**Kick-off memo: vertical take-off survey aircraft**

Our crews map quarries, pipelines and farmland from sites without a runway, often a day's drive from the workshop. We need a fixed-wing survey drone that takes off and lands vertically. We'll build it ourselves, 60 a year, and our own crews will fly and repair it.

What it must do:

- Carry up to 6 kg of payload, camera included.
- Fly for at least 4 hours at about 100 km/h with the standard camera, after up to two minutes of hover at each end of the flight.
- Take off at no more than 42 kg, the ceiling of our operating permit. Ready to fly without fuel, but with batteries and camera, it should weigh no more than 30 kg.
- Span no more than 4.5 m. Broken down for the van, no piece may be longer than 1.8 m.
- Go together in 30 minutes with two people and hand tools.
- Stand 3 g in flight and 2 g landings on rough grass, both at full take-off mass.
- Work from 0 to 40 °C.
- Let a handler make it safe from outside, without opening it.

What it must fit:

- The standard camera weighs 0.9 kg and looks straight down. Its body is 108 × 88 × 56 mm, with a lens 62 mm across that stands out 48 mm. Four M3 threads lie on an 88 × 68 mm rectangle round the lens.
- The chargers in our vans take 51.8 V packs. Any flight battery for propulsion must suit them.

Works cost should stay under €25,000 without the camera.

We have an ordinary light-aircraft workshop. Regular suppliers cover composites, castings, machining, sheet work, mouldings, printed parts, joinery, electronics and finishing, as well as engines and motors for unmanned aircraft.

---

**Four hours of cruise, four minutes of hover**

At 42 kg the weight is 412 N. With an assumed lift-to-drag ratio of 8, cruise drag is about 51 N. At 28 m/s and a propeller efficiency of 0.65, that takes 2.2 kW. Four hours on batteries of 0.2 kWh/kg would need 44 kg of cells, more than the whole aircraft, so all-electric is out. A small two-stroke burns about 0.5 kg/kWh. With 0.5 kW more for a generator, it uses about 1.4 kg an hour.

Hover is the opposite case: high power for a short time. Four 660 mm rotors at 103 N each need 1.14 kW ideally, and about 1.9 kW at 60% overall efficiency. The total of 7.6 kW draws about 150 A at 51.8 V. Two 8 Ah packs in parallel cover four minutes with 10 of their 16 Ah.

Tilting motors could serve both jobs, but they put a moving joint in the only lift path. I choose four fixed lift rotors and a separate petrol propeller. The price is 4.6 kg of motors, controllers and rotors that do nothing in cruise.

**Fitting five discs round one wing**

Two booms under the wing, 1,170 mm apart, carry the lift rotors and the tail. The front discs end 90 mm ahead of the wing, and the rear ones begin 15 mm behind it. A propeller at the nose would blow exhaust past the camera, so the engine pushes from the back of the pod. Its 483 mm propeller passes between the rear discs with about 20 mm to spare in plan. That limits its diameter, so pitch and blade width have to absorb the power.

The span is 4.0 m. The wing's area of about 1.07 m² gives a cruise lift coefficient of 0.8. Using the whole 4.5 m would cut drag, but it adds weight and bending at the wing joints.

Batteries go in the nose against engine and tail. The tank lies under the wing, so burning fuel moves the balance little.

**Booms and wing joints**

A motor's full thrust of 210 N acts 470 mm from the nearest boom saddle. In a 38 × 1 mm 7075 tube that gives 98,700 / 1,048 = 94 MPa. A doubler surrounds the connector hole between the saddles.

A rear motor's thrust acts 590 mm behind the wing's 30 mm main tube, a torque of 124 N m. I estimate that the tube carries two thirds, 83 N m, and glue alone passes it into the ribs. The six metal ribs are therefore milled to a 4 mm web but keep a hub round the tube, 45 mm long over the pod. The shear is 83,000 / (15 × 4,241) = 1.3 MPa. A hub of 12 mm would raise it to 4.9 MPa, near the top of the glue's 2 to 5 MPa range, and a plain web would triple that. The ribs at the booms share the torque in pairs, so their hubs are half as long. They are also slimmer, to clear the floating sockets.

The main tube runs on 160 mm into each outer wing. At 3 g an outer wing lifts 370 N at 525 mm from the joint, which gives about 173 MPa in the joiner. From there two tapered aluminium caps on a plywood web carry the bending.

**Materials that sixty aircraft can pay for**

Moulded carbon would be lighter, but every shell takes hours of lay-up. The cost aim decides for vacuum-formed sheet: 0.8 mm polycarbonate on wing and stabiliser, 1.5 mm PET for the belly, which must resist petrol, and 1 mm covers. Forming needs draft, so the pod parts along its widest line. Spruce stringers support the thin wing skins.

Frames, light ribs and trays are flat and laser-cut, and tabs or slots locate many of them for bonding. Booms and joiners are drawn 7075 tube, which takes clamps, dowels and reamed holes directly. Fins, ailerons, fairings and root ribs have shapes that would each need a tool, so they are printed in PA12, hollow, with openings for the powder. The tank is rotomoulded HDPE with a 3 mm wall.

**Torque at each axis**

| Axis | Needed | Available |
|---|---|---|
| Lift rotor, hover | 3.3 N m | 4 N m rated |
| Lift rotor, 210 N | 6.7 N m | 6.7 N m peak |
| Pusher, full power | up to 5.4 N m | 6 N m, less 0.6 for the generator |
| Elevator half, 25° at cruise | 0.45 N m | 1 N m rated |

The rotor figures assume a figure of merit of 0.7. Rotors and pusher are driven directly, without gearboxes. The elevator is the worst control surface: 473 Pa on 530 × 60 mm, with an assumed hinge coefficient of 0.5. Each of the eight surfaces has its own servo. Arm and horn are both 22 mm long, so the ratio is one. A ninth servo works the throttle.

**Petrol under live copper**

A climb draws about 300 A, and the short peak is estimated at 480 A. Each pack has its own fuse, plug and circuit of the arming connector. Copper bars then feed each motor through a 125 A fuse and 10 mm² leads.

The tank sits behind the batteries and bars, and the motor leads pass over it. A phenolic tray under the wing rails closes the space above it, and the front frame is solid below the tray. Leads run on top in three clamps. The ignition box is behind the firewall. An open vent doubles as overflow and sets the full level at 9.7 litres, or 7.2 kg. Each bay under the tank has a drain.

**Joints that connect themselves**

Loose plugs in the field get forgotten or trapped. Here the connectors of pod, booms, wings and tail mate as the pieces close. One half floats 1 mm each way on shoulder screws, and lead-ins guide it. Twenty screws hold the large pieces: four for the centre wing, ten for the booms, four for the tail and two for the outer wings. Leads run inside wing and booms, with slack in the centre wing so that its sockets can be drawn out from below.

**Building and opening it**

The pod's frames, rails and tank are assembled aside and bonded into the belly. Avionics, camera, landing gear and engine follow. The centre wing is built on its tubes, closed and bolted on, then booms, tail and outer wings.

The canopy opens the batteries and electronics, and the rear cover opens the fuel lines with the wing in place. Servos in wing and stabiliser leave through screwed hatches, and the camera through the belly. Taking out the tank is the long job: wing, deck and wing rails come off first.

**Check against the memo**

- *Payload 6 kg:* to be tested. At 3 g each 10 mm camera damper carries 44 N, or 0.56 MPa in the rubber. If the rubber tears, four shoulder screws that hang from the floor catch the camera plate. One M3 thread alone would carry the whole load at 177 / 5.03 = 35 MPa. Slack of 4 mm below the plate and 1 mm round each screw leaves the rubber free to work. The full load also leaves only 2.9 kg of fuel, about two hours, and moves the balance forward. How far, and whether elevators and front rotors can still hold it, has to be calculated first.
- *4 hours:* to be tested. 7.2 kg at 1.4 kg/h gives about 5 hours.
- *Hover:* to be tested. It needs 10 of 16 Ah.
- *Take-off at 42 kg:* estimated at 41.2 kg with a full tank and the camera; to be weighed.
- *30 kg without fuel:* missed. The estimate is 34 kg, the price of sheet and aluminium instead of carbon. Will the buyer accept that, or should we price carbon shells and frames? Whether they save the whole 4 kg must first be worked out.
- *Span:* met, 4.0 m of the 4.5 m allowed.
- *Longest piece:* met. A boom with its fairings and tail socket is 1.62 m against 1.8 m, with the rotors turned crosswise.
- *30-minute assembly:* to be tested.
- *3 g in flight:* missed on paper, to be tested once changed. At the pod the main tube would bear 3 g even alone, at (370 × 1,080 + 60,000) / 1,155 = 398 MPa against about 455 MPa of yield. Whether the thin spar caps buckle is not yet worked out. I expect the centre wing's upper skin to wrinkle at about 2.9 g. Both its skins need more stringers, a few grams each, with the spacing worked out for 3 g in flight and 2 g landings. None fits between the main tube and the upper skin, so those on either side must move closer. The glue on the ribs stays below its 2 to 5 MPa range when one motor pulls fully: even with all 124 N m in the tube, the shear is 124,000 / (15 × 4,241) = 1.9 MPa. That is an average and close to the limit, so a bonded hub must also be twisted at 40 °C.
- *2 g landing:* missed on paper, to be tested once changed. The landing bow works at 166 MPa with the load on all four feet and at twice that on two, and the centre wing's lower skin may wrinkle from 1.6 g.
- *0 to 40 °C:* to be tested. The motor controllers have their fins in the rotors' wash.
- *Safe from outside:* met with the rotors stopped, not yet while they turn. The arming plug and kill switch are on the deck. Pulling the plug cuts the lift motors and the starter, and the switch cuts the ignition and disables the lift motors. With rotors turning, they can only be reached between the discs, which is a weakness. A guarded switch on the remote control therefore stops rotors and engine from clear of the discs. Its channel goes from the receiver straight to the power board, which cuts the motor controllers' enable line and the ignition without the flight computer. A lost link stops nothing and restarts nothing, as the power board then keeps the switch's last state. By hand, turning rotors can then be stopped only from between the discs, so a stop within reach outside them is still to be designed. The switch is to be tested with the flight computer hung as well, and with the link lost after a stop.
- *Standard camera:* met. It stands on a plate, held by its four M3 threads, and the lens looks through a 70 mm opening in the belly hatch.
- *51.8 V:* met, with 14 cells in series.
- *€25,000:* not costed; parts and hours must be priced before release. Formed skins, stock tube, laser-cut plates and printing without tools serve it.

Two more weak spots remain. A lift motor has no torque to spare at full thrust. If the sums for climb and gusts call for all 210 N, it needs a larger stator. The pusher's clearance must also be checked with the engine moving on its soft mounts.

Open points, not yet in the model that follows:

- Holding up its release: the centre wing's added stringers, and a stop within reach outside the discs.
- Also needed first: the buyer's answer on weight, as carbon would change the shells; the sums for the balance at full payload and for the spar caps; and prices for parts and hours.

design.py (build123d, millimetres) builds the pieces and their assembly, and ends with product, the parts list, where each made piece names the folder of its shop programs. Its other words: bodies: what moves as one, the first standing still; joins: how the copies of a body hold; joints: a tree, each at 0 in the pose drawn; loops: pins that close a linkage; cables: drawn only; order: each copy with the way it comes from, and how far; show: about six seconds of the product at work; carries: the load of its use; yearly: how many are made in a year; spec: the ratings, loads, sizes and flows of such a product; drives: what moves each axis; tools: tool points with their payload; balances: it walks, flies, swims or balances. Part 1 of 6:

FILE: design.py
"""Hybrid VTOL survey drone: four electric lift rotors on twin booms, a petrol pusher and an H tail.

x runs aft from the wing's leading edge, y toward the right wing, z up from the ground.
"""
import math
from bisect import bisect
from collections import namedtuple
from functools import cache
from itertools import accumulate

from build123d import *


# ---------------------------------------------------------------- stock and fits
SKIN = 0.8
POD_WALL, COVER_WALL = 1.5, 1
COVER_STEP = POD_WALL - COVER_WALL  # inside the pod, at its widest line
PLATE = 2
PLY, THIN_PLY, TRAY_T = 4, 3, 3  # trays are one diameter thick for their M3 threads
STRIP, STRIP_LIP, STRIP_SIDE = 1.5, 3, 1  # rubber edge strip
PRINT_WALL, FLAP_WALL, FAIRING_WALL, WING_FAIRING_WALL = 1.2, 1, 1, 2.5  # fins; ailerons and rudders; motor fairings, pylons, tips and nose; wing fairing
BOND = 0.1  # glue line
GLUE = 2 * BOND  # play of a glued seat or tab
SEAM = 0.08  # each half shell stops so far short of its parting plane
ROUTER_R = 3  # inside corners of routed openings
PITCH = {2: 0.4, 2.5: 0.45, 3: 0.5, 4: 0.7, 5: 0.8, 6: 1}  # ISO 261 coarse
CLEAR = {2: 2.4, 3: 3.4, 4: 4.5, 5: 5.5, 6: 6.6}  # ISO 273 medium
SIDES = (-1, 1)  # left, right

# ---------------------------------------------------------------- pod
POD_MID = 268  # the widest line, where belly and top part
POD_ROWS = [  # x, half width, bottom, top, widest line
    (-750, 7, 243, 257, 250), (-730, 29, 223, 281, 253), (-700, 49, 206, 305, 260), (-660, 68, 191, 329, POD_MID), (-600, 91, 174, 361, POD_MID),
    (-480, 119, 155, 397, POD_MID), (-330, 133, 146, 413, POD_MID), (-150, 135, 144, 415, POD_MID), (100, 135, 144, 415, POD_MID),
    (250, 130, 158, 415, POD_MID), (360, 118, 188, 411, POD_MID), (455, 103, 218, 404, POD_MID)]
NOSE_X, CAP_X, DECK_X, POD_END = POD_ROWS[0][0], -660, -120, POD_ROWS[-1][0]
CAP_LIP, PITOT_D, PITOT_Z, PITOT_LENGTH = 12, 6, POD_ROWS[0][4], 80
LUG_XS, LATCH_X, LUG_LENGTH, LUG_HEIGHT, LUG_DEPTH, LUG_RISE = (-630, -170), -455, 22, 30, 8, 9
DECK_LUG_XS, REAR_COVER_LUG_XS, COVER_GAP = (-75, 150, 325), (365, 408), 0.5
NOSE_FORMER_X, BAY_FORMER_X, NOSE_FORMER_TOP = -572, -352, 300
FRONT_FRAME_X, REAR_FRAME_X, REAR_FRAME_TOP, FRAME_RING = -112, 250, 362, 24
FIREWALL_X, FIREWALL_T = 427, 3
FLOOR_Z, TAB_WIDTH = 204, 40
FLOOR_TOP = FLOOR_Z + PLY
CRADLE_XS, CRADLE_TOP, TANK_GAP, TANK_PAD, RAIL_PAD = (-50, 190), 245, 8, (50, 40, 10), (60, 14, 15)
RAIL_Y, RAIL_WIDTH, RAIL_HEIGHT, RAIL_SCREW_Y, RAIL_WEB, RAIL_POCKET_WIDTH = 85, 20, 14, 5, 2, 14
RAIL_LENGTH = REAR_FRAME_X - FRONT_FRAME_X - PLATE
STRUT_Y, STRUT_Z, STRUT_D = 78, 320, 8
STRUT_LENGTH = FIREWALL_X - REAR_FRAME_X - PLATE
SHELF_Z = 237
PANEL_Z, PANEL_START_X, PANEL_END, PANEL_WIDTH = 401, -78, -6, 96
FRONT_WINDOW, AIR_WINDOW = ((0, 365), 140, 50, 8), ((0, 348), 90, 14, 6)  # in the main frames, above the wiring tray: middle, width, height, corner
WIRING_T, WIRING_GAP, LANE_Z, BUNDLE_Y, BUNDLE_D = 0.8, 0.5, 347, 61, 7  # the wiring tray, and the leads on it: the generator's on the left, signals on the right
COMB_XS, COMB_WIDTH, COMB_SCREW_YS, COMB_GRIP, LOOM_CLAMP_T = (-92, 10, 112), 12, (-50, -24, 24, 50), 0.3, 5
FEED_D, TRUNK_D, TRUNK_Y = 7, 6, 3.2  # silicone wire of 10 mm2; the multicore of each side
KILL_AT, ARMING_AT, MASTER_AT, FRONT_PUCK_X, REAR_PUCK_X, STUB_X = (-46, -32), (-46, 31), (-19, 0), -85, 376, 412
KNOB_D, KNOB_SKIRT, KNOB_BAR, KNOB_TOP = 20, (2.5, 12), 6, 26  # the master switch's bar knob, above the panel
ARMING_BODY, ARMING_SCREW_X, ARMING_DEPTH, ARMING_RIM, FITTING_HOLE_D = (34, 24), 24, 38, 12, 10.5
WHIPS, WHIP_D, WHIP_LENGTH = [(-284, -85), (-228, -85)], 8, 115
AIR_INLETS, AIR_OUTLETS, AIR_SLOT = [(-600, side * 22) for side in SIDES], [(372, side * 30) for side in SIDES], (44, 12)
DRAIN_XS, DRAIN_D = (-80, 70, 215), 8  # one for each bay under the tank

TANK_X0, TANK_X1, TANK_WALL, TANK_TOP = FRONT_FRAME_X + PLATE + TANK_GAP, REAR_FRAME_X - TANK_GAP, 3, 331  # 11 litres
TANK_BOTTOM, TANK_HALF, TANK_CORNER = 169, 118, 16
NECK_Z, NECK_D, NECK_LENGTH, BUNG_D, NIPPLE_Z = 290, 42, 6, 25, 7  # the tank lifts out when its stopper is drawn
SENDER_AT, SENDER_HEAD, SEAL_D, SENDER_GROMMET_D = (205, 0), 5, 14, 6  # in the tank's roof
VENT_AT, VENT_REACH, VENT_RISE, VENT_SPOUT = (42, 305), 24, 40, 20  # y and z in the tank's rear end; its mouth sets the full level
VENT_BORE, VENT_NIPPLE_D = 7, 9  # it passes all that a pump of 1 bar sends through the 3 mm filler, at 0.03 bar in the tank
FILLER_AT, MAST_AT, MAST_LENGTH, FILLER_THREAD, MAST_THREAD = (285, 114), (318, 25), 60, 10, 12  # in the belly, away from all live contacts
WALL_PAD_D, WALL_PAD_T = 30, 4

LEG_Y, LEG_TOP, LEG_BAR, LEG_HEIGHT, LEG_SCREW_ZS = 45, 140, 16, 62, (32, 56)
BOW_T, BOW_R, BOW_ANGLE, BOW_FLAT, BOW_WIDTH, BOW_TOE_WIDTH, BOW_TOE = 6, 40, 43, 70, 50, 32, 34
FOOT_D, FOOT_H = 25, 10

# ---------------------------------------------------------------- bay
LIFT_PACK, LIFT_PACK_X = (193, 77, 77), -471  # 14 cells, 8 Ah
AVIONICS_PACK, AVIONICS_PACK_AT, AVIONICS_STRAP_XS = (138, 43, 48), (-285, -86), (-318, -240)  # 6 cells, 4.5 Ah
PACK_PLUG, PACK_PLUG_X, AVIONICS_PLUG, AVIONICS_PLUG_X = (22, 38, 20), 76, (12, 20, 14), -58  # from the pack's middle
STRAP_XS, STRAP_WIDTH, STRAP_T = [LIFT_PACK_X + side * 52 for side in SIDES], 20, 1.5
LIFT_STRAP_LENGTH, PACK_STOP, PACK_STOP_TAB, PACK_PLAY = 650, (60, 20), 30, 0.4
CAMERA_X, CAMERA_BODY, LENS_D, LENS_DROP = -242, (108, 88, 56), 62, 48
CAMERA_DAMPERS, CAMERA_SCREWS, CAMERA_PLATE = (128, 84), (88, 68), (144, 104)
BELLY_HATCH, BELLY_LUG_Y = (180, 120), 35
CAMERA_CATCHES, CATCH_SLACK, CATCH_STRIP = (128, 48), 4, (10, 60)  # shoulder screws that catch the camera plate if a damper tears
DAMPER_D, DAMPER_H, DAMPER_STUD = 10, 10, 10
GEL_H, GEL_WAIST = 14, 6  # the computer's mounts of 0.9 N/mm: it rides at 30 Hz, and a seventh of the rotors' 83 Hz gets through
POSTS, POST_D, POST_LENGTH = [(x, side * 94) for x in (-362, -130) for side in SIDES], 8, 80
TRAY_X0, TRAY_X1, TRAY_WIDTH, TRAY_Z = -370, -118, 216, FLOOR_TOP + POST_LENGTH
TRAY_TOP, PANEL_TOP = TRAY_Z + TRAY_T, PANEL_Z + TRAY_T
BOARD_AT, BOARD_SIZE, BOARD_HOLES, BOARD_T, SPACER_H = (-285, 58), (136, 96), (128, 88), 1.6, 8
BOARD_SOCKETS = {  # from the board's middle
    "computer": (-32, -37), "left": (22, -37), "right": (59, -4), "ignition": (48, -41), "throttle": (48, -33), "fuel": (48, -25), "radio": (27, -23), "starter": (60, 22),
    "camera": (48, 40), "kill switch": (26, 40), "charger": (-36, 42), "pack": (-59, 31), "master": (-59, 18), "right pack": (-62, -14), "left pack": (-62, -26),
    "reserve": (-10, 42), "receiver": (12, 41)}
COMPUTER_AT, COMPUTER_SIZE, COMPUTER_HOLES = (-318, -24), (76, 44, 22), (62, 56)
RADIO_AT, RADIO_SIZE = (-256, -24), (58, 40, 16)  # under the tray
RECEIVER_AT, RECEIVER_SIZE = (-245, -50), (36, 20, 12)
RECTIFIER_AT, RECTIFIER_SIZE = (-165, 0), (115, 50, 20)  # crosswise under the tray, which takes its heat
IGNITION_AT, IGNITION_SIZE = (0, 244), (63, 28, 22)  # y and z, on the engine's side of the firewall
UNIT_LUG = 5  # from a boxed unit's end to the screw in its lug
BUS_BASE_H, BUS_T, BUS_WIDTH, BUS_Y0, BUS_Y1, GUARD_H, GUARD_T = 13, 3, 16, -72, 88, 12, 1
PLUS_X, MINUS_X, FUSE_SPAN, FUSE_T = -204, -140, 30, 1  # MIDI fuse, 30 between bolts
PLUS_ROWS = {"pack": (-50, 50), "motor": (-30, -10, 10, 30), "starter": (70,)}  # y of the terminals
MINUS_ROWS = {"pack": (-52, 52), "motor": (-38, -18, 18, 38), "starter": (78,)}
TERMINAL_D, TERMINAL_DEPTH, TERMINAL_COLLAR = 7, 8, 1  # brass inserts

# ---------------------------------------------------------------- engine
THRUST_Z, PUSHER_D, PUSHER_HUB, PUSHER_ANGLE = 330, 483, 20, -28
PUSHER_PITCH, PUSHER_CHORD = 406, 58  # at 7500 rpm it gives 150 N standing, and in cruise it takes the 5.4 N m that the generator leaves of the engine's 6
MOUNT_CIRCLE, MOUNT_D, MOUNT_H, MOUNT_STUD, RING_T = 52, 20, 15, 12, 4
RING_X = FIREWALL_X + FIREWALL_T + MOUNT_H
ENGINE_PLATE_X = RING_X + RING_T + MOUNT_H
ENGINE_X = ENGINE_PLATE_X + RING_T
ENGINE_BOLT_CIRCLE, CASE_D, CASE_LENGTH, CYLINDER_X, CYLINDER_REACH, FIN_D = 28, 64, 95, 55, 100, 72
INTAKE_Y, INTAKE_D, INTAKE_Z0, INTAKE_Z1, THROTTLE_Z, THROTTLE_LINK, FILTER_D, FILTER_H = 44, 34, 40, 80, 58, 43, 50, 22
DRUM_X, DRUM_D, DRUM_LENGTH, PROP_SEAT, PROP_BOLT_CIRCLE, PILOT_D, CRANK_D = 100, 84, 33, 144, 14.5, 10, 15
EXHAUST_Y, EXHAUST_Z, EXHAUST_SCREW_X = 56, -42, 15
EXHAUST_SCREWS = [(CYLINDER_X + k * EXHAUST_SCREW_X, side * EXHAUST_Y) for side in SIDES for k in SIDES]
BRACKET_Y, BRACKET_SCREW_XS, BRACKET_SCREW_Z = 14, (12, 28), 42
GROMMET_Y, GROMMET_ZS, GROMMET_D = 57, (286, 368), 14
GROMMETS = [(-GROMMET_Y, GROMMET_ZS[1]), (GROMMET_Y, GROMMET_ZS[1]), (GROMMET_Y, GROMMET_ZS[0])]  # generator leads, petrol, signals
FUEL_FILTER_X, FUEL_FILTER_D, FUEL_FILTER_LENGTH = 348, 16, 44

# ---------------------------------------------------------------- wing
SPAN, WING_Z, CHORD, CENTRE_HALF, DIHEDRAL = 4000, 370, 345, 640, 2.5
SWEEP, TAPER, AILERON_HINGE = 0.082, 0.165, 0.76  # per mm of span; share of the chord
CAMBER, THICKNESS, EDGE = 0.04, 0.15, SKIN  # NACA 4415, with half the trailing edge's thickness
PANEL_START, PANEL_LENGTH = 5, 1172  # the outer skins, along their own span
TIP_ROWS = [  # span, leading edge set back, trailing edge set forward, rise
    (PANEL_LENGTH + BOND, 0, 0, 0), (1205, 0, 0, 0), (1238, 0, 0, 0), (1270, 0, 0, 1), (1298, 2, 0, 3), (1322, 9, 0, 8), (1340, 22, 0, 14), (1353, 40, 1, 20), (1362, 66, 4, 26)]
TIP_PLUG, ROOT_PLUG, ROOT_WALL = 14, 16, 2
AILERON_START, AILERON_LENGTHS = 430, (366, 369)
MAIN_TUBE, REAR_TUBE = (100, 388, 30, 2), (205, 383, 16, 1)  # x, z, diameter, wall
MAIN_JOINER, REAR_JOINER, LOCK_Y, LOCK_Z = 160, 42, 666, 372.5
SLEEVE_WALL, JOINER_PLAY, JOINER_LEAD_IN = 1.2, 0.1, 1.2  # the sleeve is honed to the tube's nominal size, and the play is ground off the tube
BOLT_XS, FOOT_Z, RIB_T, RIB_FOOT, RIB_HEAD_Z = (50, 228), 354, 12, 12, 390
RIB_HUB_D = 36  # a metal rib keeps its full thickness round the main tube, whose bond there carries the booms' torque
POD_HUB, BOOM_HUB = (34, 45), (32.5, 22.5)  # diameter and length of the hub that runs on from there; at the booms it clears the ears of the floating socket
RIB_WEB, BOOM_POST_Z, POD_POST_Z = 4, FOOT_Z + 20, RIB_HEAD_Z + 4  # a metal rib between the posts of its bolts, and how high they reach
CENTRE_RIB_YS, END_RIB_Y = (245, 400), 636
LOOM_WINDOW, LOOM_Z = (151, 383, 56, 16), 383  # x, z, length, height
SPAR_U, REAR_SPAR_AHEAD = 0.28, 15.5  # at this share of the chord the spar lies in line with the joiner
CAP_T, CAP_WIDTHS = 1.2, [(196, 42), (430, 24), (PANEL_LENGTH - TIP_PLUG - 1, 8)]  # spar caps: span, width
BOX_END, BOX_POCKET, BOX_WALL, FORK_WIDTH = 166, (24, 142), 2.5, 10  # the root rib's box round the sleeve, along the span
STRINGER_DEPTH, OUTER_STRINGER_LENGTH, NOSE_DEPTH = 8, 360, 10
CENTRE_STRINGERS = [*((u, 1) for u in (0.23, 0.34, 0.43, 0.52, 0.62, 0.71, 0.8)), *((u, -1) for u in (0.23, 0.35, 0.48, 0.61, 0.76))]  # share of the chord, upper or lower skin
ROOT_STRINGER_SPAN, ROOT_STRINGER_US, AILERON_STRINGER = 44, (0.47, 0.66), (433, 0.47)  # under the outer wing's upper skin: where they begin, share of the chord
BAY_RIB_SPAN, PLAIN_RIB_SPANS = 222, (615, 985)
WING_PLUG_X, LEAD_X, LEAD_HOLE_D = 172, 153, 10
PYLON_SCREW_X, PYLON_SCREW_Z, PYLON_SEAT, BUSH_D, BUSH_FOOT_D, BUSH_BORE = 268, 387.5, 34.5, 16, 8, 8.5

# ---------------------------------------------------------------- blind-mate connectors of wing, booms and tail
ROOT_PLUG_X, ROOT_NOSE, ROOT_BODY, ROOT_SOCKET, ROOT_SCREW_Y, ROOT_FLOAT_YS = 152, (24, 84), (30, 108, 13), (52, 100), 49, (-35, 35)
BOOM_PLUG_X, BOOM_NOSE, BOOM_FLANGE, BOOM_SOCKET, BOOM_SCREW_Y, BOOM_FLOAT_YS = 146, (26, 24), (30, 44, 3), (38, 36), 17, (0,)
MOUTH_Z, NOSE_TOP, BRIDGE_Z, LEAD_IN = 361, 375, 394, 2
FLOAT, SHOULDER_D, FLOAT_HEAD_D, FLOAT_THREAD = 1, 4, 8, 4  # each socket floats so far every way on M3 shoulder screws, which are reached from its mating side
EAR_T, EAR_WIDTH, EAR_REACH = 3, 15, FLOAT_HEAD_D / 2 + FLOAT  # from a socket's body to the screw in its ear, and on to the ear's end
PLUG_D, PLUG_FLAT, PLUG_COLLAR, CONNECTOR_DEPTH = 14, 1, (17, 0.4, 1.9), 16  # the round ones; the collar's diameter, front and back
PLUG_NOSE_D, PLUG_NOSE, PLUG_LEAD_IN, SOCKET_REACH = 9, 6, 1.5, 6  # a round socket's mouth stands so far off its seat
BRIDGE_WIDTH, BRIDGE_TAB, BRIDGE_SCREW_X = 40, 32, 10

# ---------------------------------------------------------------- hinges and servos
WIRE_D, WIRE_BORE, WIRE_POINT, COVE, END_GAP, ESCAPE_D = 2.5, 2.8, 0.7, 5, 1, 4
GUIDE_D, GUIDE_WALL, GUIDE_START, GUIDE_SEAT, CHANNEL_D, WIRE_WELL_D = 4, 0.5, 8, 6, 3.4, 10
LINK, ARM, ARM_Z, ARM_T, LINK_T, LINK_PLAY, PIN_D = 60, 22, 6, 3, 3, 0.2, 3  # servo arm, link and horn form a parallelogram
SERVO_BODY, SERVO_SHAFT_X, SERVO_TOP, SERVO_LUGS, SERVO_LUG_T = (30, 12, 30), 8, 5, (-11, 25), 2
HORN_WIDTH, HORN_HEEL, HORN_NOTCH = 9, 4, 11
HATCH_AT, HATCH_OPENING, HATCH_SIZE, HATCH_T, HATCH_GAP = (-53, 9), (50, 72), (58, 92), 1, 0.3  # aft of the hinge and along it; a ball-end key reaches the servo's screws
HATCH_SCREW_SPAN, HATCH_LUG, HATCH_BOSS_D, PILOT_HOLE_D = 84, (12, 8, 7.5), 5, 1.7  # for tapping screws of 2.2

# ---------------------------------------------------------------- booms and lift units
BOOM_Y, BOOM_Z, BOOM_D, BOOM_WALL, BOOM_X0, BOOM_X1 = 585, 330, 38, 1, -445, 1085
MOTOR_XS, MOTOR_D, MOTOR_H, MOTOR_Z, MOTOR_BOLT_CIRCLE = (-420, 690), 74, 46, 355, 17.5
STATOR_D, STATOR_H, STATOR_Z = 66, 30, 8
ROTOR_D, ROTOR_PITCH, ROTOR_HUB, ROTOR_BOLT_CIRCLE, ROTOR_ANGLES = 660, 216, 12, 11.5, (71, 82, -4, 38)
SADDLE_LENGTH, SADDLE_BOLT_Y, SADDLE_WIDTH, SADDLE_EAR, SADDLE_RING = 16, 28, 68, 8, 3.5
SADDLE_PIN, SEAT_PIN, SEAT_PIN_REACH = (3, 6), (4, 6), 1.5  # ISO 2338 dowels that clock saddles and motors on the boom
DOUBLER_D, DOUBLER_WALL, DOUBLER_LENGTH, PLUG_SEAT_Z = 41.28, 1.5, 80, 24.5  # tube of 1 5/8 inch
TAIL_COLLAR_D, TAIL_COLLAR_WALL, TAIL_COLLAR_LENGTH = 44.45, 3.1, 32  # tube of 1 3/4 inch
CLAMP_LENGTH, CLAMP_WIDTH, CLAMP_GAP, CAP_DEPTH, CLAMP_SCREWS, SEAT_FLOOR = 36, 58, 1, 24, (24, 48), 4
CLAMP_EAR, CLAMP_RING, SEAT_RELIEF, CAP_RELIEF = 8, 3.5, 10, 13  # both ends of seat and cap are cut back so far, to a ring with two ears
SEAT_TABLE, CAP_KEEL = 37, 16  # what stays of their width there, under the motor and over the controller
FAIRING_SCREW_X, FAIRING_SCREW_Z, FAIRING_BOSS = 5, 13, 5
ESC_SIZE, ESC_FIN, ESC_LUG_T, ESC_AIR = (70, 34, 14), 14, 3, 2
PLUG_HOLE_D, BOOM_HOLE_D, ESC_HOLE_X = 24, 22, 60
COLLAR_R = 22
FRONT_FAIRING_ROWS = [  # from the motor's axis and the boom's: x, half width, bottom, top, widest line
    (-108, 4, -2, 6, 2), (-90, 20, -20, 20, 2), (-55, 38, -41, 33, 1), (-20, 45, -47, 38, 0), (15, 45, -47, 38, 0), (55, 39, -41, 33, 0), (95, 27, -27, 25, 0), (125, COLLAR_R, -COLLAR_R, COLLAR_R, 0)]
REAR_FAIRING_ROWS = [
    (-145, COLLAR_R, -COLLAR_R, COLLAR_R, 0), (-105, 27, -27, 25, 0), (-55, 39, -41, 33, 0), (-15, 45, -47, 38, 0), (15, 45, -47, 38, 0), (55, 39, -41, 33, 0), (98, 27, -27, 25, 0), (131, COLLAR_R, -COLLAR_R, COLLAR_R, 0)]
PYLON_ROWS = [  # from the boom's axis
    (-65, COLLAR_R, -COLLAR_R, COLLAR_R, 0), (-20, 26, -23, 24, 0), (38, 41, -28, 25, 0), (140, 41, -28, 27, 0), (240, 41, -28, 33, 0), (300, 30, -24, 36, 0), (345, 24, -22, 33, 0), (393, COLLAR_R, -COLLAR_R, COLLAR_R, 0)]
FAIRING_COLLAR, PYLON_COLLAR = 6, 10  # solid ends

# ---------------------------------------------------------------- tail
STAB_X, STAB_Z, STAB_CHORD, STAB_HINGE, STAB_HALF, STAB_THICKNESS = 1165, 415, 180, 120, 570, 0.12
STAB_TUBES, STAB_TUBE_HALF, STAB_RIB_YS = ((1198, 12, 1), (1264, 8, 1)), 589, (262,)  # x, diameter, wall
ELEVATOR_END, ELEVATOR_BLOCKS, ELEVATOR_PLUG, TUBE_PLUG_LENGTH = 530, (4, 13), 10, 18
KNUCKLE_REACH, KNUCKLE_NOTCH, FORK_HEIGHT = 133, (4, 6), 9  # from the middle of an elevator; the notch aft of the hinge, and its width
FIN_FOOT, FIN_TOP, FIN_LEAD, FIN_CHORD, FIN_SWEEP, FIN_TAPER, FIN_THICKNESS, RUDDER_HINGE = 300, 633, 1075, 271, 0.64, 0.43, 0.105, 0.715  # lead and chord at the boom
VENTRAL_ROWS = [(FIN_FOOT, 1108, 1342), (262, 1136, 1335), (243, 1151, 1328), (235, 1160, 1318), (232, 1172, 1302)]  # z, leading edge, trailing edge
RUDDER_FOOT, RUDDER_GAP, KNUCKLE_ZS, KNUCKLE_LENGTH, KNUCKLE_R, RUDDER_SERVO_Z = 338, 1.5, (382, 539), 8, 4, 462
SOCKET_X0, SOCKET_X1, SOCKET_TAPER_X, BUNG_LENGTH, TAIL_SCREW_X, TAIL_SCREW_SEAT = 1023, 1256, 1110, 24, 1073, 21
TAIL_PLUG_X = BOOM_X1 + SOCKET_REACH
BAY_X0, BAY_X1, BAY_Z0, BAY_Z1, BAY_LAP, BAY_FLOOR, BAY_SEAT, BAY_SCREW_SEAT = -78, -28, -31, 13, 8, 7, 6.5, 8  # the rudder servo's bay, from its hinge


# ================================================================ forms
Drilling = namedtuple("Drilling", "at along d depth tapped", defaults=(False,))
FROM_BASE = (Align.CENTER, Align.CENTER, Align.MIN)
CUT, KEEP = Mode.SUBTRACT, Mode.INTERSECT
X, Y, Z = Vector(1, 0, 0), Vector(0, 1, 0), Vector(0, 0, 1)


def facing(at, z_dir, x_dir=None):
    return Plane(origin=at, z_dir=z_dir, x_dir=x_dir)


def rod(at, along, d, length, mode=Mode.ADD):
    """A cylinder from a point, in the part that is being built."""
    with Locations(facing(at, along)):
        Cylinder(d / 2, length, align=FROM_BASE, mode=mode)


def block(xs, ys, zs, mode=Mode.ADD, on=Plane.XY):
    """A box between limits, in the part that is being built."""
    with Locations(on.location * Pos(min(xs), min(ys), min(zs))):
        Box(*(abs(b - a) for a, b in (xs, ys, zs)), align=Align.MIN, mode=mode)


def drill(holes):
    """Plain and tapped holes; the core of a tapped hole runs three pitches past its thread."""
    for hole in holes:
        rod(hole.at, hole.along, hole.d, hole.depth, CUT)
        if hole.tapped:
            rod(hole.at, hole.along, hole.d - PITCH[hole.d], hole.depth + 3 * PITCH[hole.d], CUT)


def grid(size, at=(0, 0)):
    return [(at[0] + i * size[0] / 2, at[1] + j * size[1] / 2) for i in SIDES for j in SIDES]


def ring(radius, start=45, count=4):
    return [(radius * math.cos(a), radius * math.sin(a)) for a in (math.radians(start + 360 * k / count) for k in range(count))]


def steps(first, last, count):
    return [first + (last - first) * k / count for k in range(count + 1)]


def crowded(first, last, count):
    """Steps that close up toward both ends, which keeps a loft through them fair."""
    return [first + (last - first) * (0.1 * t + 0.45 * (1 - math.cos(math.pi * t))) for t in steps(0, 1, count)]


def closed(*edges):
    """A wire of these edges, with straight lines across the gaps between them."""
    gaps = [(a @ 1, b @ 0) for a, b in zip(edges, edges[1:] + edges[:1])]
    return Wire([e for edge, (a, b) in zip(edges, gaps) for e in ([edge, Edge.make_line(a, b)] if (a - b).length > 1e-5 else [edge])])


def curve(points):
    return Edge.make_spline(points, parameters=list(range(len(points))))


def eased(xs, ys):
    """A smooth function through the values that never overshoots them."""
    rates = [(b - a) / (v - u) for a, b, u, v in zip(ys, ys[1:], xs, xs[1:])]
    slopes = [rates[0], *(2 * p * q / (p + q) if p * q > 0 else 0 for p, q in zip(rates, rates[1:])), rates[-1]]

    def value(x):
        if not xs[0] < x < xs[-1]:
            k = -(x > xs[0])
            return ys[k] + slopes[k] * (x - xs[k])
        k = bisect(xs, x) - 1
        h = xs[k + 1] - xs[k]
        t = (x - xs[k]) / h
        return (1 - t) ** 2 * ((1 + 2 * t) * ys[k] + t * h * slopes[k]) + t * t * ((3 - 2 * t) * ys[k + 1] + (t - 1) * h * slopes[k + 1])
    return value


class Hull:
    """A streamlined body along x. Its sections are superellipses, as full as `above` and `below` say; round where `round_r` is its half width."""

    def __init__(self, rows, above, below, round_r=0):
        xs = [row[0] for row in rows]
        self.x0, self.x1 = xs[0], xs[-1]
        self.mid = eased(xs, [row[4] for row in rows])
        self.squares = [eased(xs, [v * v for v in column]) for column in zip(*((w, top - mid, mid - bottom) for _, w, bottom, top, mid in rows))]
        self.full = {side: eased(xs, [2 if row[1] == round_r else n for row in rows]) for side, n in ((1, above), (-1, below))}

    def radius(self, x, which, wall=0):
        """which: 0 the half width, 1 above the widest line, -1 below it; `wall` inside the surface."""
        size = lambda at: math.sqrt(max(self.squares[which](at), 0))
        return size(x) - wall * math.hypot(1, size(x + 0.5) - size(x - 0.5))

    def half_width(self, x, z, wall=0):
        side = 1 if z > self.mid(x) else -1
        n = self.full[side](x)
        return self.radius(x, 0, wall) * (1 - (abs(z - self.mid(x)) / self.radius(x, side, wall)) ** n) ** (1 / n)

    def level(self, x, y, side, wall=0):
        n = self.full[side](x)
        return self.mid(x) + side * self.radius(x, side, wall) * max(1 - (abs(y) / self.radius(x, 0, wall)) ** n, 0) ** (1 / n)

    def arch(self, x, side, wall=0, way=1, lift=0):
        """Half a section, from +y to -y if way is 1; its ends stop `lift` short of the widest line."""
        w, h, n, points = self.radius(x, 0, wall), self.radius(x, side, wall) - lift, self.full[side](x), []
        for a in steps(0, math.pi, 16):
            r = (abs(math.cos(a)) ** n + abs(math.sin(a)) ** n) ** (-1 / n)
            points.append(Vector(x, way * w * r * math.cos(a), self.mid(x) + side * (lift + h * r * math.sin(a))))
        return Edge.make_spline(points, [Z * (side * k * h * math.pi / 16) for k in (1, -1)], parameters=list(range(17)), scale=False)

    def section(self, x, wall=0, step=0):
        """step: the wall is so much thinner above the widest line."""
        return closed(self.arch(x, 1, wall - step), self.arch(x, -1, wall, -1))

    def stations(self, x0, x1):
        fine = steps(x0, x1, 200)
        run = [0, *accumulate(math.hypot(b - a, 2 * (self.radius(b, 0) - self.radius(a, 0))) for a, b in zip(fine, fine[1:]))]
        return [eased(run, fine)(s) for s in crowded(0, run[-1], 29)]

    def solid(self, x0, x1, wall=0, step=0):
        return Solid.make_loft([self.section(x, wall, step) for x in self.stations(x0, x1)])

    def shell(self, x0, x1, side, wall):
        return Solid.make_loft([closed(self.arch(x, side, 0, 1, SEAM), self.arch(x, side, wall, -1, SEAM)) for x in self.stations(x0, x1)])

    def flank(self, x, z, side):
        """A plane that stands upright on the side of the body, its normal outward."""
        slope = self.half_width(x + 0.5, z) - self.half_width(x - 0.5, z)
        return facing((x, side * self.half_width(x, z), z), (-slope, side, 0), (side, slope, 0))

    def crown(self, x):
        return facing((x, 0, self.level(x, 0, 1)), (self.level(x - 0.5, 0, 1) - self.level(x + 0.5, 0, 1), 0, 1))

    def tangent(self, x, y, side):
        """A plane that touches the back (1) or the belly (-1), its normal outward and its x aft."""
        aft, sideways = (Vector(u, v, self.level(x + u / 2, y + v / 2, side) - self.level(x - u / 2, y - v / 2, side)) for u, v in ((1, 0), (0, 1)))
        return facing((x, y, self.level(x, y, side)), aft.cross(sideways) * side, aft)


class Panel:
    """A straight-tapered aerofoil of the NACA four-digit family: x along the chord, y along the span, z its thickness."""

    def __init__(self, lead, chord, thickness, hinge, sweep=0, taper=0, camber=0, root=0, edge=EDGE):
        self.lead = lambda s: lead + sweep * (s - root)
        self.chord = lambda s: chord - taper * (s - root)
        self.thickness, self.camber, self.hinge_u, self.edge = thickness, camber, hinge, edge

    def point(self, s, u, side, wall=0):
        """At the share u of the chord, on the upper (1) or lower (-1) surface, `wall` inside it."""
        def surface(root_u):
            v = root_u * root_u
            half = 5 * self.thickness * (0.2969 * root_u - 0.126 * v - 0.3516 * v ** 2 + 0.2843 * v ** 3 - 0.1036 * v ** 4)
            mean = self.camber * ((0.8 * v - v * v) / 0.16 if v < 0.4 else (0.2 + 0.8 * v - v * v) / 0.36)
            return Vector(self.lead(s) + self.chord(s) * v, s, self.chord(s) * (mean + side * half) + side * self.edge * v)
        way = (surface(u ** 0.5 + 1e-4) - surface(u ** 0.5 - 1e-4)).normalized()
        return surface(u ** 0.5) + Vector(way.Z, 0, -way.X) * (side * wall)

    def level(self, x, s, side, wall=0):
        return self.point(s, min(max((x - self.lead(s)) / self.chord(s), 0), 1), side, wall).Z

    def meet(self, cut, u, side, wall=0):
        """The point on a plane across the span, or at a plain distance along it."""
        if not isinstance(cut, Plane):
            return self.point(cut, u, side, wall)
        a, b = (self.point(cut.origin.Y + step, u, side, wall) for step in (-10, 10))
        return a + (b - a) * ((cut.origin - a).dot(cut.z_dir) / (b - a).dot(cut.z_dir))

    def around(self, cut, wall=0, end=1):
        shares = [end * t * t for t in steps(0, 1, 18)]
        return [self.meet(cut, u, 1, wall) for u in shares[::-1]] + [self.meet(cut, u, -1, wall) for u in shares[1:]]

    def section(self, cut, wall=0, end=1):
        return closed(curve(self.around(cut, wall, end)))

    def flap(self, cut, wall=0, end=1):
        """The section of the hinged surface, with a round nose about the hinge."""
        upper, lower = ([self.meet(cut, u, side, wall) for u in steps(self.hinge_u, end, 5)] for side in (1, -1))
        nose = (upper[0] + lower[0]) / 2 - (cut.x_dir if isinstance(cut, Plane) else X) * ((upper[0] - lower[0]).length / 2)
        return closed(curve(upper[::-1]), Edge.make_three_point_arc(upper[0], nose, lower[0]), curve(lower))

    def half(self, s0, s1, side, wall=0, skirt=6):
        """One side of the aerofoil, on a skirt that reaches past the chord plane."""
        def section(s):
            points = [self.point(s, t * t, side, wall) for t in steps(0, 1, 24)]
            return closed(curve(points), Edge.make_line((points[-1].X + 0.6, s, -side * skirt), (points[0].X - 0.3, s, -side * skirt)))
        if self.chord(s0) == self.chord(s1):
            return Solid.extrude(Face(section(s0)), Y * (s1 - s0))
        return Solid.make_loft([section(s) for s in steps(s0, s1, 6)])

    def hinge(self, s, way=1):
        """A plane square to the hinge line: x aft, z along the line."""
        a, b = ((self.point(at, self.hinge_u, 1) + self.point(at, self.hinge_u, -1)) / 2 for at in (s, s + way))
        return facing(a, b - a, (b - a).cross(Z) * way)


POD = Hull(POD_ROWS, 2.3, 2.3)
PYLON = Hull(PYLON_ROWS, 3.5, 3.5, COLLAR_R)
FAIRINGS = [Hull(rows, 2.6, 2.6, COLLAR_R) for rows in (FRONT_FAIRING_ROWS, REAR_FAIRING_ROWS)]
CENTRE = Panel(0, CHORD, THICKNESS, AILERON_HINGE, camber=CAMBER)
OUTER = Panel(0, CHORD, THICKNESS, AILERON_HINGE, SWEEP, TAPER, CAMBER)
STAB = Panel(STAB_X, STAB_CHORD, STAB_THICKNESS, STAB_HINGE / STAB_CHORD)
FIN = Panel(FIN_LEAD, FIN_CHORD, FIN_THICKNESS, RUDDER_HINGE, FIN_SWEEP, FIN_TAPER, root=BOOM_Z)
INSIDE, POD_INSIDE = SKIN + BOND, POD_WALL + BOND  # where ribs and frames end

# The right outer wing and the left fin are drawn; the others are their mirror images.
WING_FRAME = Plane(Pos(0, CENTRE_HALF, WING_Z) * Rot(DIHEDRAL, 0, 0))
STAB_FRAME = Plane.XY.offset(STAB_Z)
FIN_FRAME = facing((0, -BOOM_Y, 0), -Y, X)
ALONG_JOINER = WING_FRAME.to_local_coords(WING_FRAME.origin + Y)
AILERON_HINGES = [OUTER.hinge(AILERON_START).offset(k * (AILERON_LENGTHS[0] + 2 * END_GAP + PLATE)) for k in (0, 1)]
ELEVATOR_HINGE = STAB.hinge(ELEVATOR_END + END_GAP, -1)
RUDDER_HINGE_PLANE = FIN.hinge(RUDDER_SERVO_Z, -1)


def in_wing(x, y, z):
    """A point of the aircraft as the outer wing has it."""
    return WING_FRAME.to_local_coords(Vector(x, y, z))


def flat(wire, plane):
    """The face inside a wire, laid from its plane into a sketch."""
    return Face(plane.to_local_coords(wire))


def rib_plane(cut):
    """The middle plane of a rib, with x aft and y up."""
    return facing(cut.origin, cut.z_dir * (-1 if cut.z_dir.Y > 0 else 1), cut.x_dir)


def horn_slot(hinge):
    """The slot that takes a horn, from the underside; the hinge's y points down on an aileron, and up on the tail."""
    down = 1 if hinge.y_dir.Z < 0 else -1
    block((-HORN_WIDTH / 2 - 0.1, HORN_WIDTH / 2 + 0.1), (-down * (HORN_HEEL + 0.1), down * ARM), (ARM_Z - 0.1, ARM_Z + ARM_T + 0.1), CUT, hinge)


def holes_at(points, d):
    """Round holes in the sketch that is being drawn."""
    with Locations(*points):
        Circle(d / 2, mode=CUT)


def window(at, length, height, radius=ROUTER_R):
    with Locations(at):
        RectangleRounded(length, height, radius, mode=CUT)


def slot_at(at, length, height, mode=CUT):
    with Locations(at):
        Rectangle(length, height, mode=mode)


def flatted(d, grow=0):
    """A circle with a flat toward +x, which clocks a round connector."""
    with BuildSketch() as outline:
        Circle(d / 2 + grow)
        slot_at((d - PLUG_FLAT + grow, 0), d, 2 * d)
    return outline.sketch


def plug_pocket(plane, depth):
    """The seat of a round plug that mates at this plane: its flat clocks it, and its collar bears on a shoulder."""
    d, _, back = PLUG_COLLAR
    extrude(plane * flatted(PLUG_D, BOND), depth, dir=plane.z_dir, mode=CUT)
    rod(plane.offset(-1).origin, plane.z_dir, d + GLUE, back + 1, CUT)


# ================================================================ pod
def through_wall(planes, d, shift=(0, 0, 0)):
    return [Drilling(p.origin + shift + p.z_dir, -p.z_dir, d, 5) for p in planes]


DECK_END = CHORD + 1.5
LUG_PLANES = [POD.flank(x, POD_MID, side) for x in (*LUG_XS, LATCH_X, *DECK_LUG_XS, *REAR_COVER_LUG_XS) for side in SIDES]
COVER_HOLES = through_wall(LUG_PLANES, CLEAR[3], Z * LUG_RISE)
CANOPY_HOLES = COVER_HOLES[:6]
DECK_HOLES = COVER_HOLES[6:12] + through_wall([POD.crown(FRONT_PUCK_X)], CLEAR[6])
REAR_COVER_HOLES = COVER_HOLES[12:] + through_wall(map(POD.crown, (REAR_PUCK_X, STUB_X)), CLEAR[6])
FILLER, MAST = POD.tangent(*FILLER_AT, -1), POD.tangent(*MAST_AT, -1)
BELLY_HOLES = through_wall([FILLER], FILLER_THREAD + 0.5) + through_wall([MAST], MAST_THREAD + 0.5)
BELLY_SEATS = [POD.tangent(x, y, -1) for x, y in grid((BELLY_HATCH[0] - 2 * LUG_RISE, 2 * BELLY_LUG_Y), (CAMERA_X, 0))]
LEG_XS = (FRONT_FRAME_X - LEG_BAR / 2, REAR_FRAME_X + PLATE + LEG_BAR / 2)


def belly_openings():
    with BuildSketch() as openings:
        with Locations(*[(x, side * LEG_Y) for x in LEG_XS for side in SIDES]):
            RectangleRounded(LEG_BAR + 4, LEG_BAR + 4, ROUTER_R + 0.5)
        with Locations((CAMERA_X, 0)):
            RectangleRounded(*BELLY_HATCH, 12)
        with Locations(*AIR_INLETS, *AIR_OUTLETS):  # air runs from the batteries aft over the wiring tray
            SlotOverall(*AIR_SLOT)
        with Locations(*[(x, 0) for x in DRAIN_XS]):
            Circle(DRAIN_D / 2)
        with Locations(*WHIPS):
            Circle(WHIP_D / 2 + 1)
    return openings.sketch


def saddle_outline(side, wall, x0, x1, clear):
    """Seen from above: the line where the pod meets the upper (1) or lower (-1) surface of the wing."""
    def half_width(x):
        levels = [side * CENTRE.level(min(x + step, CHORD), 0, side) for step in (0, 3)]
        return POD.half_width(x, WING_Z + side * (max(levels) + clear), wall)
    xs = [x0 + (x1 - x0) * t ** 1.6 for t in steps(0, 1, 14)]
    with BuildSketch() as outline:
        add(Face(closed(curve([Vector(x, half_width(x)) for x in xs]), curve([Vector(x, -half_width(x)) for x in xs[::-1]]))))
        fillet(outline.vertices(), ROUTER_R + 0.5)
    return outline.sketch


def deck_openings():
    with BuildSketch() as openings:
        add(saddle_outline(-1, 0, -1.5, DECK_END + 7, 0.3))
        with Locations(KILL_AT):
            Circle(12)
        with Locations(MASTER_AT):
            Circle(KNOB_D / 2 + 1)
        with Locations(ARMING_AT):
            RectangleRounded(ARMING_BODY[0] + 7, ARMING_BODY[1] + 7, ROUTER_R + 0.5)
    return openings.sketch


def make_belly():
    with BuildPart() as belly:
        add(POD.shell(CAP_X + BOND, POD_END, -1, POD_WALL))
        extrude(belly_openings(), POD_MID, mode=CUT)
        drill(BELLY_HOLES)
    return belly.part


def make_belly_hatch():
    """The camera comes out through its opening.."""
    with BuildPart() as hatch:
        add(POD.shell(CAMERA_X - BELLY_HATCH[0] / 2 - 10, CAMERA_X + BELLY_HATCH[0] / 2 + 10, -1, POD_WALL))
        with BuildSketch():
            with Locations((CAMERA_X, 0)):
                RectangleRounded(*(size - 2 * COVER_GAP for size in BELLY_HATCH), 12)
                Circle(LENS_D / 2 + 4, mode=CUT)
        extrude(amount=POD_MID, mode=KEEP)
        drill(through_wall(BELLY_SEATS, CLEAR[3]))
    return hatch.part


def make_deck():
    """Covers the switch panel and flanks the wing seat; it comes off after the wing, when the tank is to come out."""
    with BuildPart() as deck:
        add(POD.shell(DECK_X, DECK_END, 1, COVER_WALL))
        extrude(deck_openings(), 2 * POD_MID, dir=Z, mode=CUT)
        drill(DECK_HOLES)
    return deck.part


def make_rear_cover():
    """Lifts off behind the wing, which stays on, and lays open the fuel lines, the filter and the engine's screws. Its seam is."""
    with BuildPart() as cover:
        add(POD.shell(DECK_END + COVER_GAP, POD_END, 1, COVER_WALL))
        drill(REAR_COVER_HOLES)
    return cover.part


def make_canopy():
    with BuildPart() as canopy:
        add(POD.shell(CAP_X + COVER_GAP, DECK_X - COVER_GAP, 1, COVER_WALL))
        drill(CANOPY_HOLES)
    return canopy.part


def make_wing_fairing():
    """Carries the line of the pod's back over the centre wing."""
    with BuildPart() as fairing:
        add(POD.shell(-20, CHORD + 20, 1, WING_FAIRING_WALL))
        extrude(saddle_outline(1, WING_FAIRING_WALL, -1, CHORD + 1, BOND), 2 * POD_MID, dir=Z, mode=KEEP)
    return fairing.part


def make_nose_cap():
    with BuildPart() as cap:
        add(POD.solid(NOSE_X, CAP_X))
        add(POD.solid(CAP_X - 1, CAP_X + CAP_LIP, POD_INSIDE, COVER_STEP))  # lip for belly and canopy
        add(POD.solid(NOSE_X + 4, CAP_X - 3, FAIRING_WALL), mode=CUT)
        add(POD.solid(CAP_X - 4, CAP_X + CAP_LIP + 2, POD_INSIDE + FAIRING_WALL), mode=CUT)
        rod((NOSE_X + 1, 0, PITOT_Z), X, 2 * PITOT_D, 15)  # socket of the pitot tube
        rod((NOSE_X, 0, PITOT_Z), X, PITOT_D + GLUE, 30, CUT)
    return cap.part


def cover_lug(sag):
    """Bonded inside the belly's rim, which falls away by `sag` under it; its upper half takes a screw of canopy or deck."""
    with BuildPart() as lug:
        with BuildSketch(Plane.YZ):
            with BuildLine():
                lower = TangentArc((0, 0), (-LUG_HEIGHT / 2, -sag), tangent=(-1, 0))
                upper = TangentArc((BOND, COVER_STEP), (LUG_HEIGHT / 2, COVER_STEP - 0.6), tangent=(1, 0))
                Line(lower @ 0, upper @ 0)
                Polyline(upper @ 1, (LUG_HEIGHT / 2, -LUG_DEPTH), (0, -LUG_DEPTH), (-LUG_HEIGHT / 2, -sag - 2.4), lower @ 1)
            make_face()
        extrude(amount=LUG_LENGTH / 2, both=True)
        rod((0, LUG_RISE, COVER_STEP), -Z, 4, LUG_DEPTH + COVER_STEP, CUT)  # M3 heat-set insert
    return lug.part


def make_canopy_lug():
    return cover_lug(0.6)

def make_tail_lug():
    return cover_lug(2)


def make_belly_lug():
    """Bonded inside the belly at an end of the hatch, whose screw it takes at its origin.."""
    half, sag = LUG_LENGTH / 2, 0.6
    with BuildPart() as lug:
        with BuildSketch(Plane.YZ.offset(LUG_HEIGHT / 2 - LUG_RISE)):
            with BuildLine():
                top = ThreePointArc((-half, -sag), (0, 0), (half, -sag))
                Polyline(top @ 1, (half, -LUG_DEPTH), (-half, -LUG_DEPTH), top @ 0)
            make_face()
        extrude(amount=-LUG_HEIGHT)
        rod((0, 0, 0), -Z, 4, LUG_DEPTH, CUT)  # M3 heat-set insert
    return lug.part


def wall_pad(plane, thread):
    """Bonded inside the belly: it gives a fitting's nut a flat seat, and spreads the push and pull of the hose."""
    with BuildPart() as pad:
        rod(plane.origin, -plane.z_dir, WALL_PAD_D, POD_WALL + WALL_PAD_T)
        add(POD.solid(plane.origin.X - WALL_PAD_D, plane.origin.X + WALL_PAD_D, POD_INSIDE), mode=KEEP)
        rod(plane.origin, -plane.z_dir, thread + 0.5, POD_WALL + WALL_PAD_T, CUT)
    return pad.part


def make_filler_pad():
    return wall_pad(FILLER, FILLER_THREAD)


def make_mast_pad():
    return wall_pad(MAST, MAST_THREAD)


def pod_section(x0, x1, inset=0, step=COVER_STEP):
    """The largest flat outline that stands in the pod between x0 and x1: y across, z up."""
    x = min(x0, x1, key=lambda at: POD.radius(at, 0) + POD.radius(at, -1))
    return flat(POD.section(x, POD_INSIDE + inset, step), Plane.YZ.offset(x))


def tab_slot(z, thickness):
    slot_at((0, z + thickness / 2), TAB_WIDTH + GLUE, thickness + GLUE)


def make_nose_former():
    with BuildPart() as former:
        with BuildSketch():
            add(pod_section(NOSE_FORMER_X, NOSE_FORMER_X + PLY))
            slot_at((0, NOSE_FORMER_TOP + 100), 300, 200)
            tab_slot(FLOOR_Z, PLY)
            for side in SIDES:
                window((side * 44, 252), 52, 52, 12)
        extrude(amount=PLY)
    return former.part


def make_bay_former():
    with BuildPart() as former:
        with BuildSketch():
            add(pod_section(BAY_FORMER_X, BAY_FORMER_X + PLY))
            slot_at((0, FLOOR_Z + 150), 300, 300)
            slot_at((0, FLOOR_Z), TAB_WIDTH, 2 * PLY, Mode.ADD)
            for side in SIDES:
                window((side * 34, 180), 48, 24, 10)
        extrude(amount=PLY)
    return former.part


RAIL_Z = FOOT_Z - RAIL_HEIGHT
RAIL_SCREWS = [(side * RAIL_Y + k * RAIL_SCREW_Y, RAIL_Z + RAIL_HEIGHT / 2) for side in SIDES for k in SIDES]
LEG_SCREWS = [(side * LEG_Y, LEG_TOP + z) for side in SIDES for z in LEG_SCREW_ZS]


BUNDLE_HOLES = [(side * BUNDLE_Y, LANE_Z) for side in SIDES]


def main_frame(x):
    """What both main frames have: the pod's outline, and the holes of rails and legs."""
    with BuildSketch() as frame:
        add(pod_section(x, x + PLATE))
        holes_at(RAIL_SCREWS + LEG_SCREWS, CLEAR[4])
    return frame.sketch


def make_front_frame():
    """Shut below the wiring tray, so that it walls the tank off from batteries and bus bars.."""
    with BuildPart() as frame:
        with BuildSketch():
            add(main_frame(FRONT_FRAME_X))
            window(*FRONT_WINDOW)
            tab_slot(FLOOR_Z, PLY)
        extrude(amount=PLATE)
    return frame.part


def make_rear_frame():
    """The tank's bay breathes aft through two windows either side of a post, and the wiring tray through one above them.."""
    with BuildSketch() as lightening:
        add(pod_section(REAR_FRAME_X, REAR_FRAME_X + PLATE, FRAME_RING + 12, 0))
        slot_at((0, POD_MID - 3), 300, 86, KEEP)
        slot_at((0, POD_MID), 62, 300)
        fillet(lightening.vertices(), 10)
    with BuildPart() as frame:
        with BuildSketch():
            add(main_frame(REAR_FRAME_X))
            add(lightening.sketch, mode=CUT)
            slot_at((0, REAR_FRAME_TOP + 50), 300, 100)
            window(*AIR_WINDOW)
            holes_at(BUNDLE_HOLES, LEAD_HOLE_D)
            holes_at([(0, NECK_Z)], NECK_D + 4)
            holes_at([VENT_AT], SEAL_D + 10)
            holes_at([(side * STRUT_Y, STRUT_Z) for side in SIDES], CLEAR[4])
            tab_slot(SHELF_Z, PLATE)
        extrude(amount=PLATE)
    return frame.part


FIRST_STAGE = [(y, THRUST_Z + z) for y, z in ring(MOUNT_CIRCLE, 0)]


def make_firewall():
    with BuildPart() as firewall:
        with BuildSketch():
            add(pod_section(FIREWALL_X, FIREWALL_X + FIREWALL_T, -BOND))
            holes_at(FIRST_STAGE, CLEAR[5])
            holes_at([(side * STRUT_Y, STRUT_Z) for side in SIDES], CLEAR[4])
            holes_at(GROMMETS, GROMMET_D)
            holes_at(unit_screws(IGNITION_AT, IGNITION_SIZE), 3)
            tab_slot(SHELF_Z, 0.75 * FIREWALL_T)  # as narrow as the laser cuts; resin fills it over the shelf's tab
        extrude(amount=FIREWALL_T)
    return firewall.part


def pod_plan(x0, x1, z, tab0, tab1):
    """A level board between two frames, as wide as the pod is at z, with a tab into each."""
    xs = steps(x0, x1, 10)
    with BuildSketch() as plan:
        add(Face(closed(*(curve([Vector(x, side * POD.half_width(x, z, POD_INSIDE)) for x in xs[::-side]]) for side in SIDES))))
        slot_at((x0, 0), 2 * tab0, TAB_WIDTH, Mode.ADD)
        slot_at((x1, 0), 2 * tab1, TAB_WIDTH, Mode.ADD)
    return plan.sketch


PACK_STOPS = [*(facing((LIFT_PACK_X, side * (LIFT_PACK[1] + PACK_PLAY + PLY / 2), FLOOR_TOP), -Y, X) for side in SIDES),
              *(facing((LIFT_PACK_X + LIFT_PACK[0] / 2 + PACK_PLAY + PLY / 2, side * LIFT_PACK[1] / 2, FLOOR_TOP), X, Y) for side in SIDES)]


def make_pack_stop():
    """Tenoned into the floor beside and behind the lift packs."""
    length, height = PACK_STOP
    with BuildPart() as stop:
        with BuildSketch() as outline:
            slot_at((0, height / 2), length, height, Mode.ADD)
            fillet(outline.vertices().group_by(Axis.Y)[-1], 8)
            slot_at((0, 0), PACK_STOP_TAB, 2 * PLY, Mode.ADD)
        extrude(amount=PLY / 2, both=True)
    return stop.part


def make_catch_strip():
    """Bonded on the floor, it takes two of the screws that catch the camera plate."""
    with BuildPart() as strip:
        with BuildSketch():
            RectangleRounded(*CATCH_STRIP, 2)
            holes_at([(0, side * CAMERA_CATCHES[1] / 2) for side in SIDES], 3)
        extrude(amount=TRAY_T)
    return strip.part


def make_floor():
    with BuildPart() as floor:
        with BuildSketch():
            add(pod_plan(NOSE_FORMER_X + PLY, FRONT_FRAME_X, FLOOR_Z, PLY, PLATE))
            slot_at((BAY_FORMER_X + PLY / 2, 0), PLY + GLUE, TAB_WIDTH + GLUE)
            window((CAMERA_X, 0), CAMERA_BODY[0] + 6, CAMERA_BODY[1] + 6, 8)
            holes_at(grid(CAMERA_DAMPERS, (CAMERA_X, 0)), CLEAR[3])
            holes_at(grid(CAMERA_CATCHES, (CAMERA_X, 0)), CLEAR[4])
            holes_at(POSTS, CLEAR[4])
            holes_at(WHIPS, CLEAR[6])
            for stop in PACK_STOPS:
                slot_at(Location((stop.origin.X, stop.origin.Y), plan_angle(stop)), PACK_STOP_TAB + GLUE, PLY + GLUE)
            for side in SIDES:
                for x in STRAP_XS:
                    window((x, side * (LIFT_PACK[1] + 2)), STRAP_WIDTH + 2, 4, 1)
                for x, length in ((0, 74), (-77, 22), (77, 22)):  # under the packs, clear of the straps
                    window((LIFT_PACK_X + x, side * LIFT_PACK[1] / 2), length, 52, 10)
        extrude(amount=PLY)
    return floor.part


def unit_screws(at, size, way=X):
    return [(at[0] + reach * way.X, at[1] + reach * way.Y) for reach in (side * (size[0] / 2 + UNIT_LUG) for side in SIDES)]


def make_engine_shelf():
    """Braces the foot of the firewall."""
    with BuildPart() as shelf:
        with BuildSketch():
            add(pod_plan(REAR_FRAME_X + PLATE, FIREWALL_X, SHELF_Z, PLATE, FIREWALL_T))
            window((298, 0), 74, 204, 14)
            window((381, 0), 74, 160, 14)
        extrude(amount=PLATE)
    return shelf.part


ARMING_SCREWS = [(ARMING_AT[0] + side * ARMING_SCREW_X, ARMING_AT[1]) for side in SIDES]


def make_switch_panel():
    """Lies under the deck on two bridges and carries the fittings that stand through it."""
    with BuildPart() as panel:
        with BuildSketch():
            with Locations(((PANEL_START_X + PANEL_END) / 2, 0)):
                RectangleRounded(PANEL_END - PANEL_START_X, PANEL_WIDTH, 2)
            holes_at([KILL_AT, MASTER_AT], FITTING_HOLE_D)
            holes_at(ARMING_SCREWS, 3)
            window(ARMING_AT, ARMING_BODY[0] + 1, ARMING_BODY[1] + 1, 1)
            window((-52, -2), 36, 24, 8)
        extrude(amount=TRAY_T)
    return panel.part


def make_panel_bridge():
    """Stands in the pockets of the wing rails and takes the hand's push on switch and arming plug.."""
    foot, half, depth = RAIL_POCKET_WIDTH / 2 - GLUE, PANEL_WIDTH / 2, 13
    with BuildPart() as bridge:
        with BuildSketch():
            right = [(half, PANEL_Z), (RAIL_Y + foot, FOOT_Z + 22), (RAIL_Y + foot, RAIL_Z + RAIL_WEB + BOND), (RAIL_Y - foot, RAIL_Z + RAIL_WEB + BOND), (RAIL_Y - foot, FOOT_Z + 14), (half - 4, PANEL_Z - depth)]
            Polygon(*right[::-1], *[(-y, z) for y, z in right], align=None)
        extrude(amount=TRAY_T)
    return bridge.part


*RAIL_BOLT_XS, RAIL_LAND_X = [x - FRONT_FRAME_X - PLATE for x in (*BOLT_XS, ROOT_PLUG_X)]
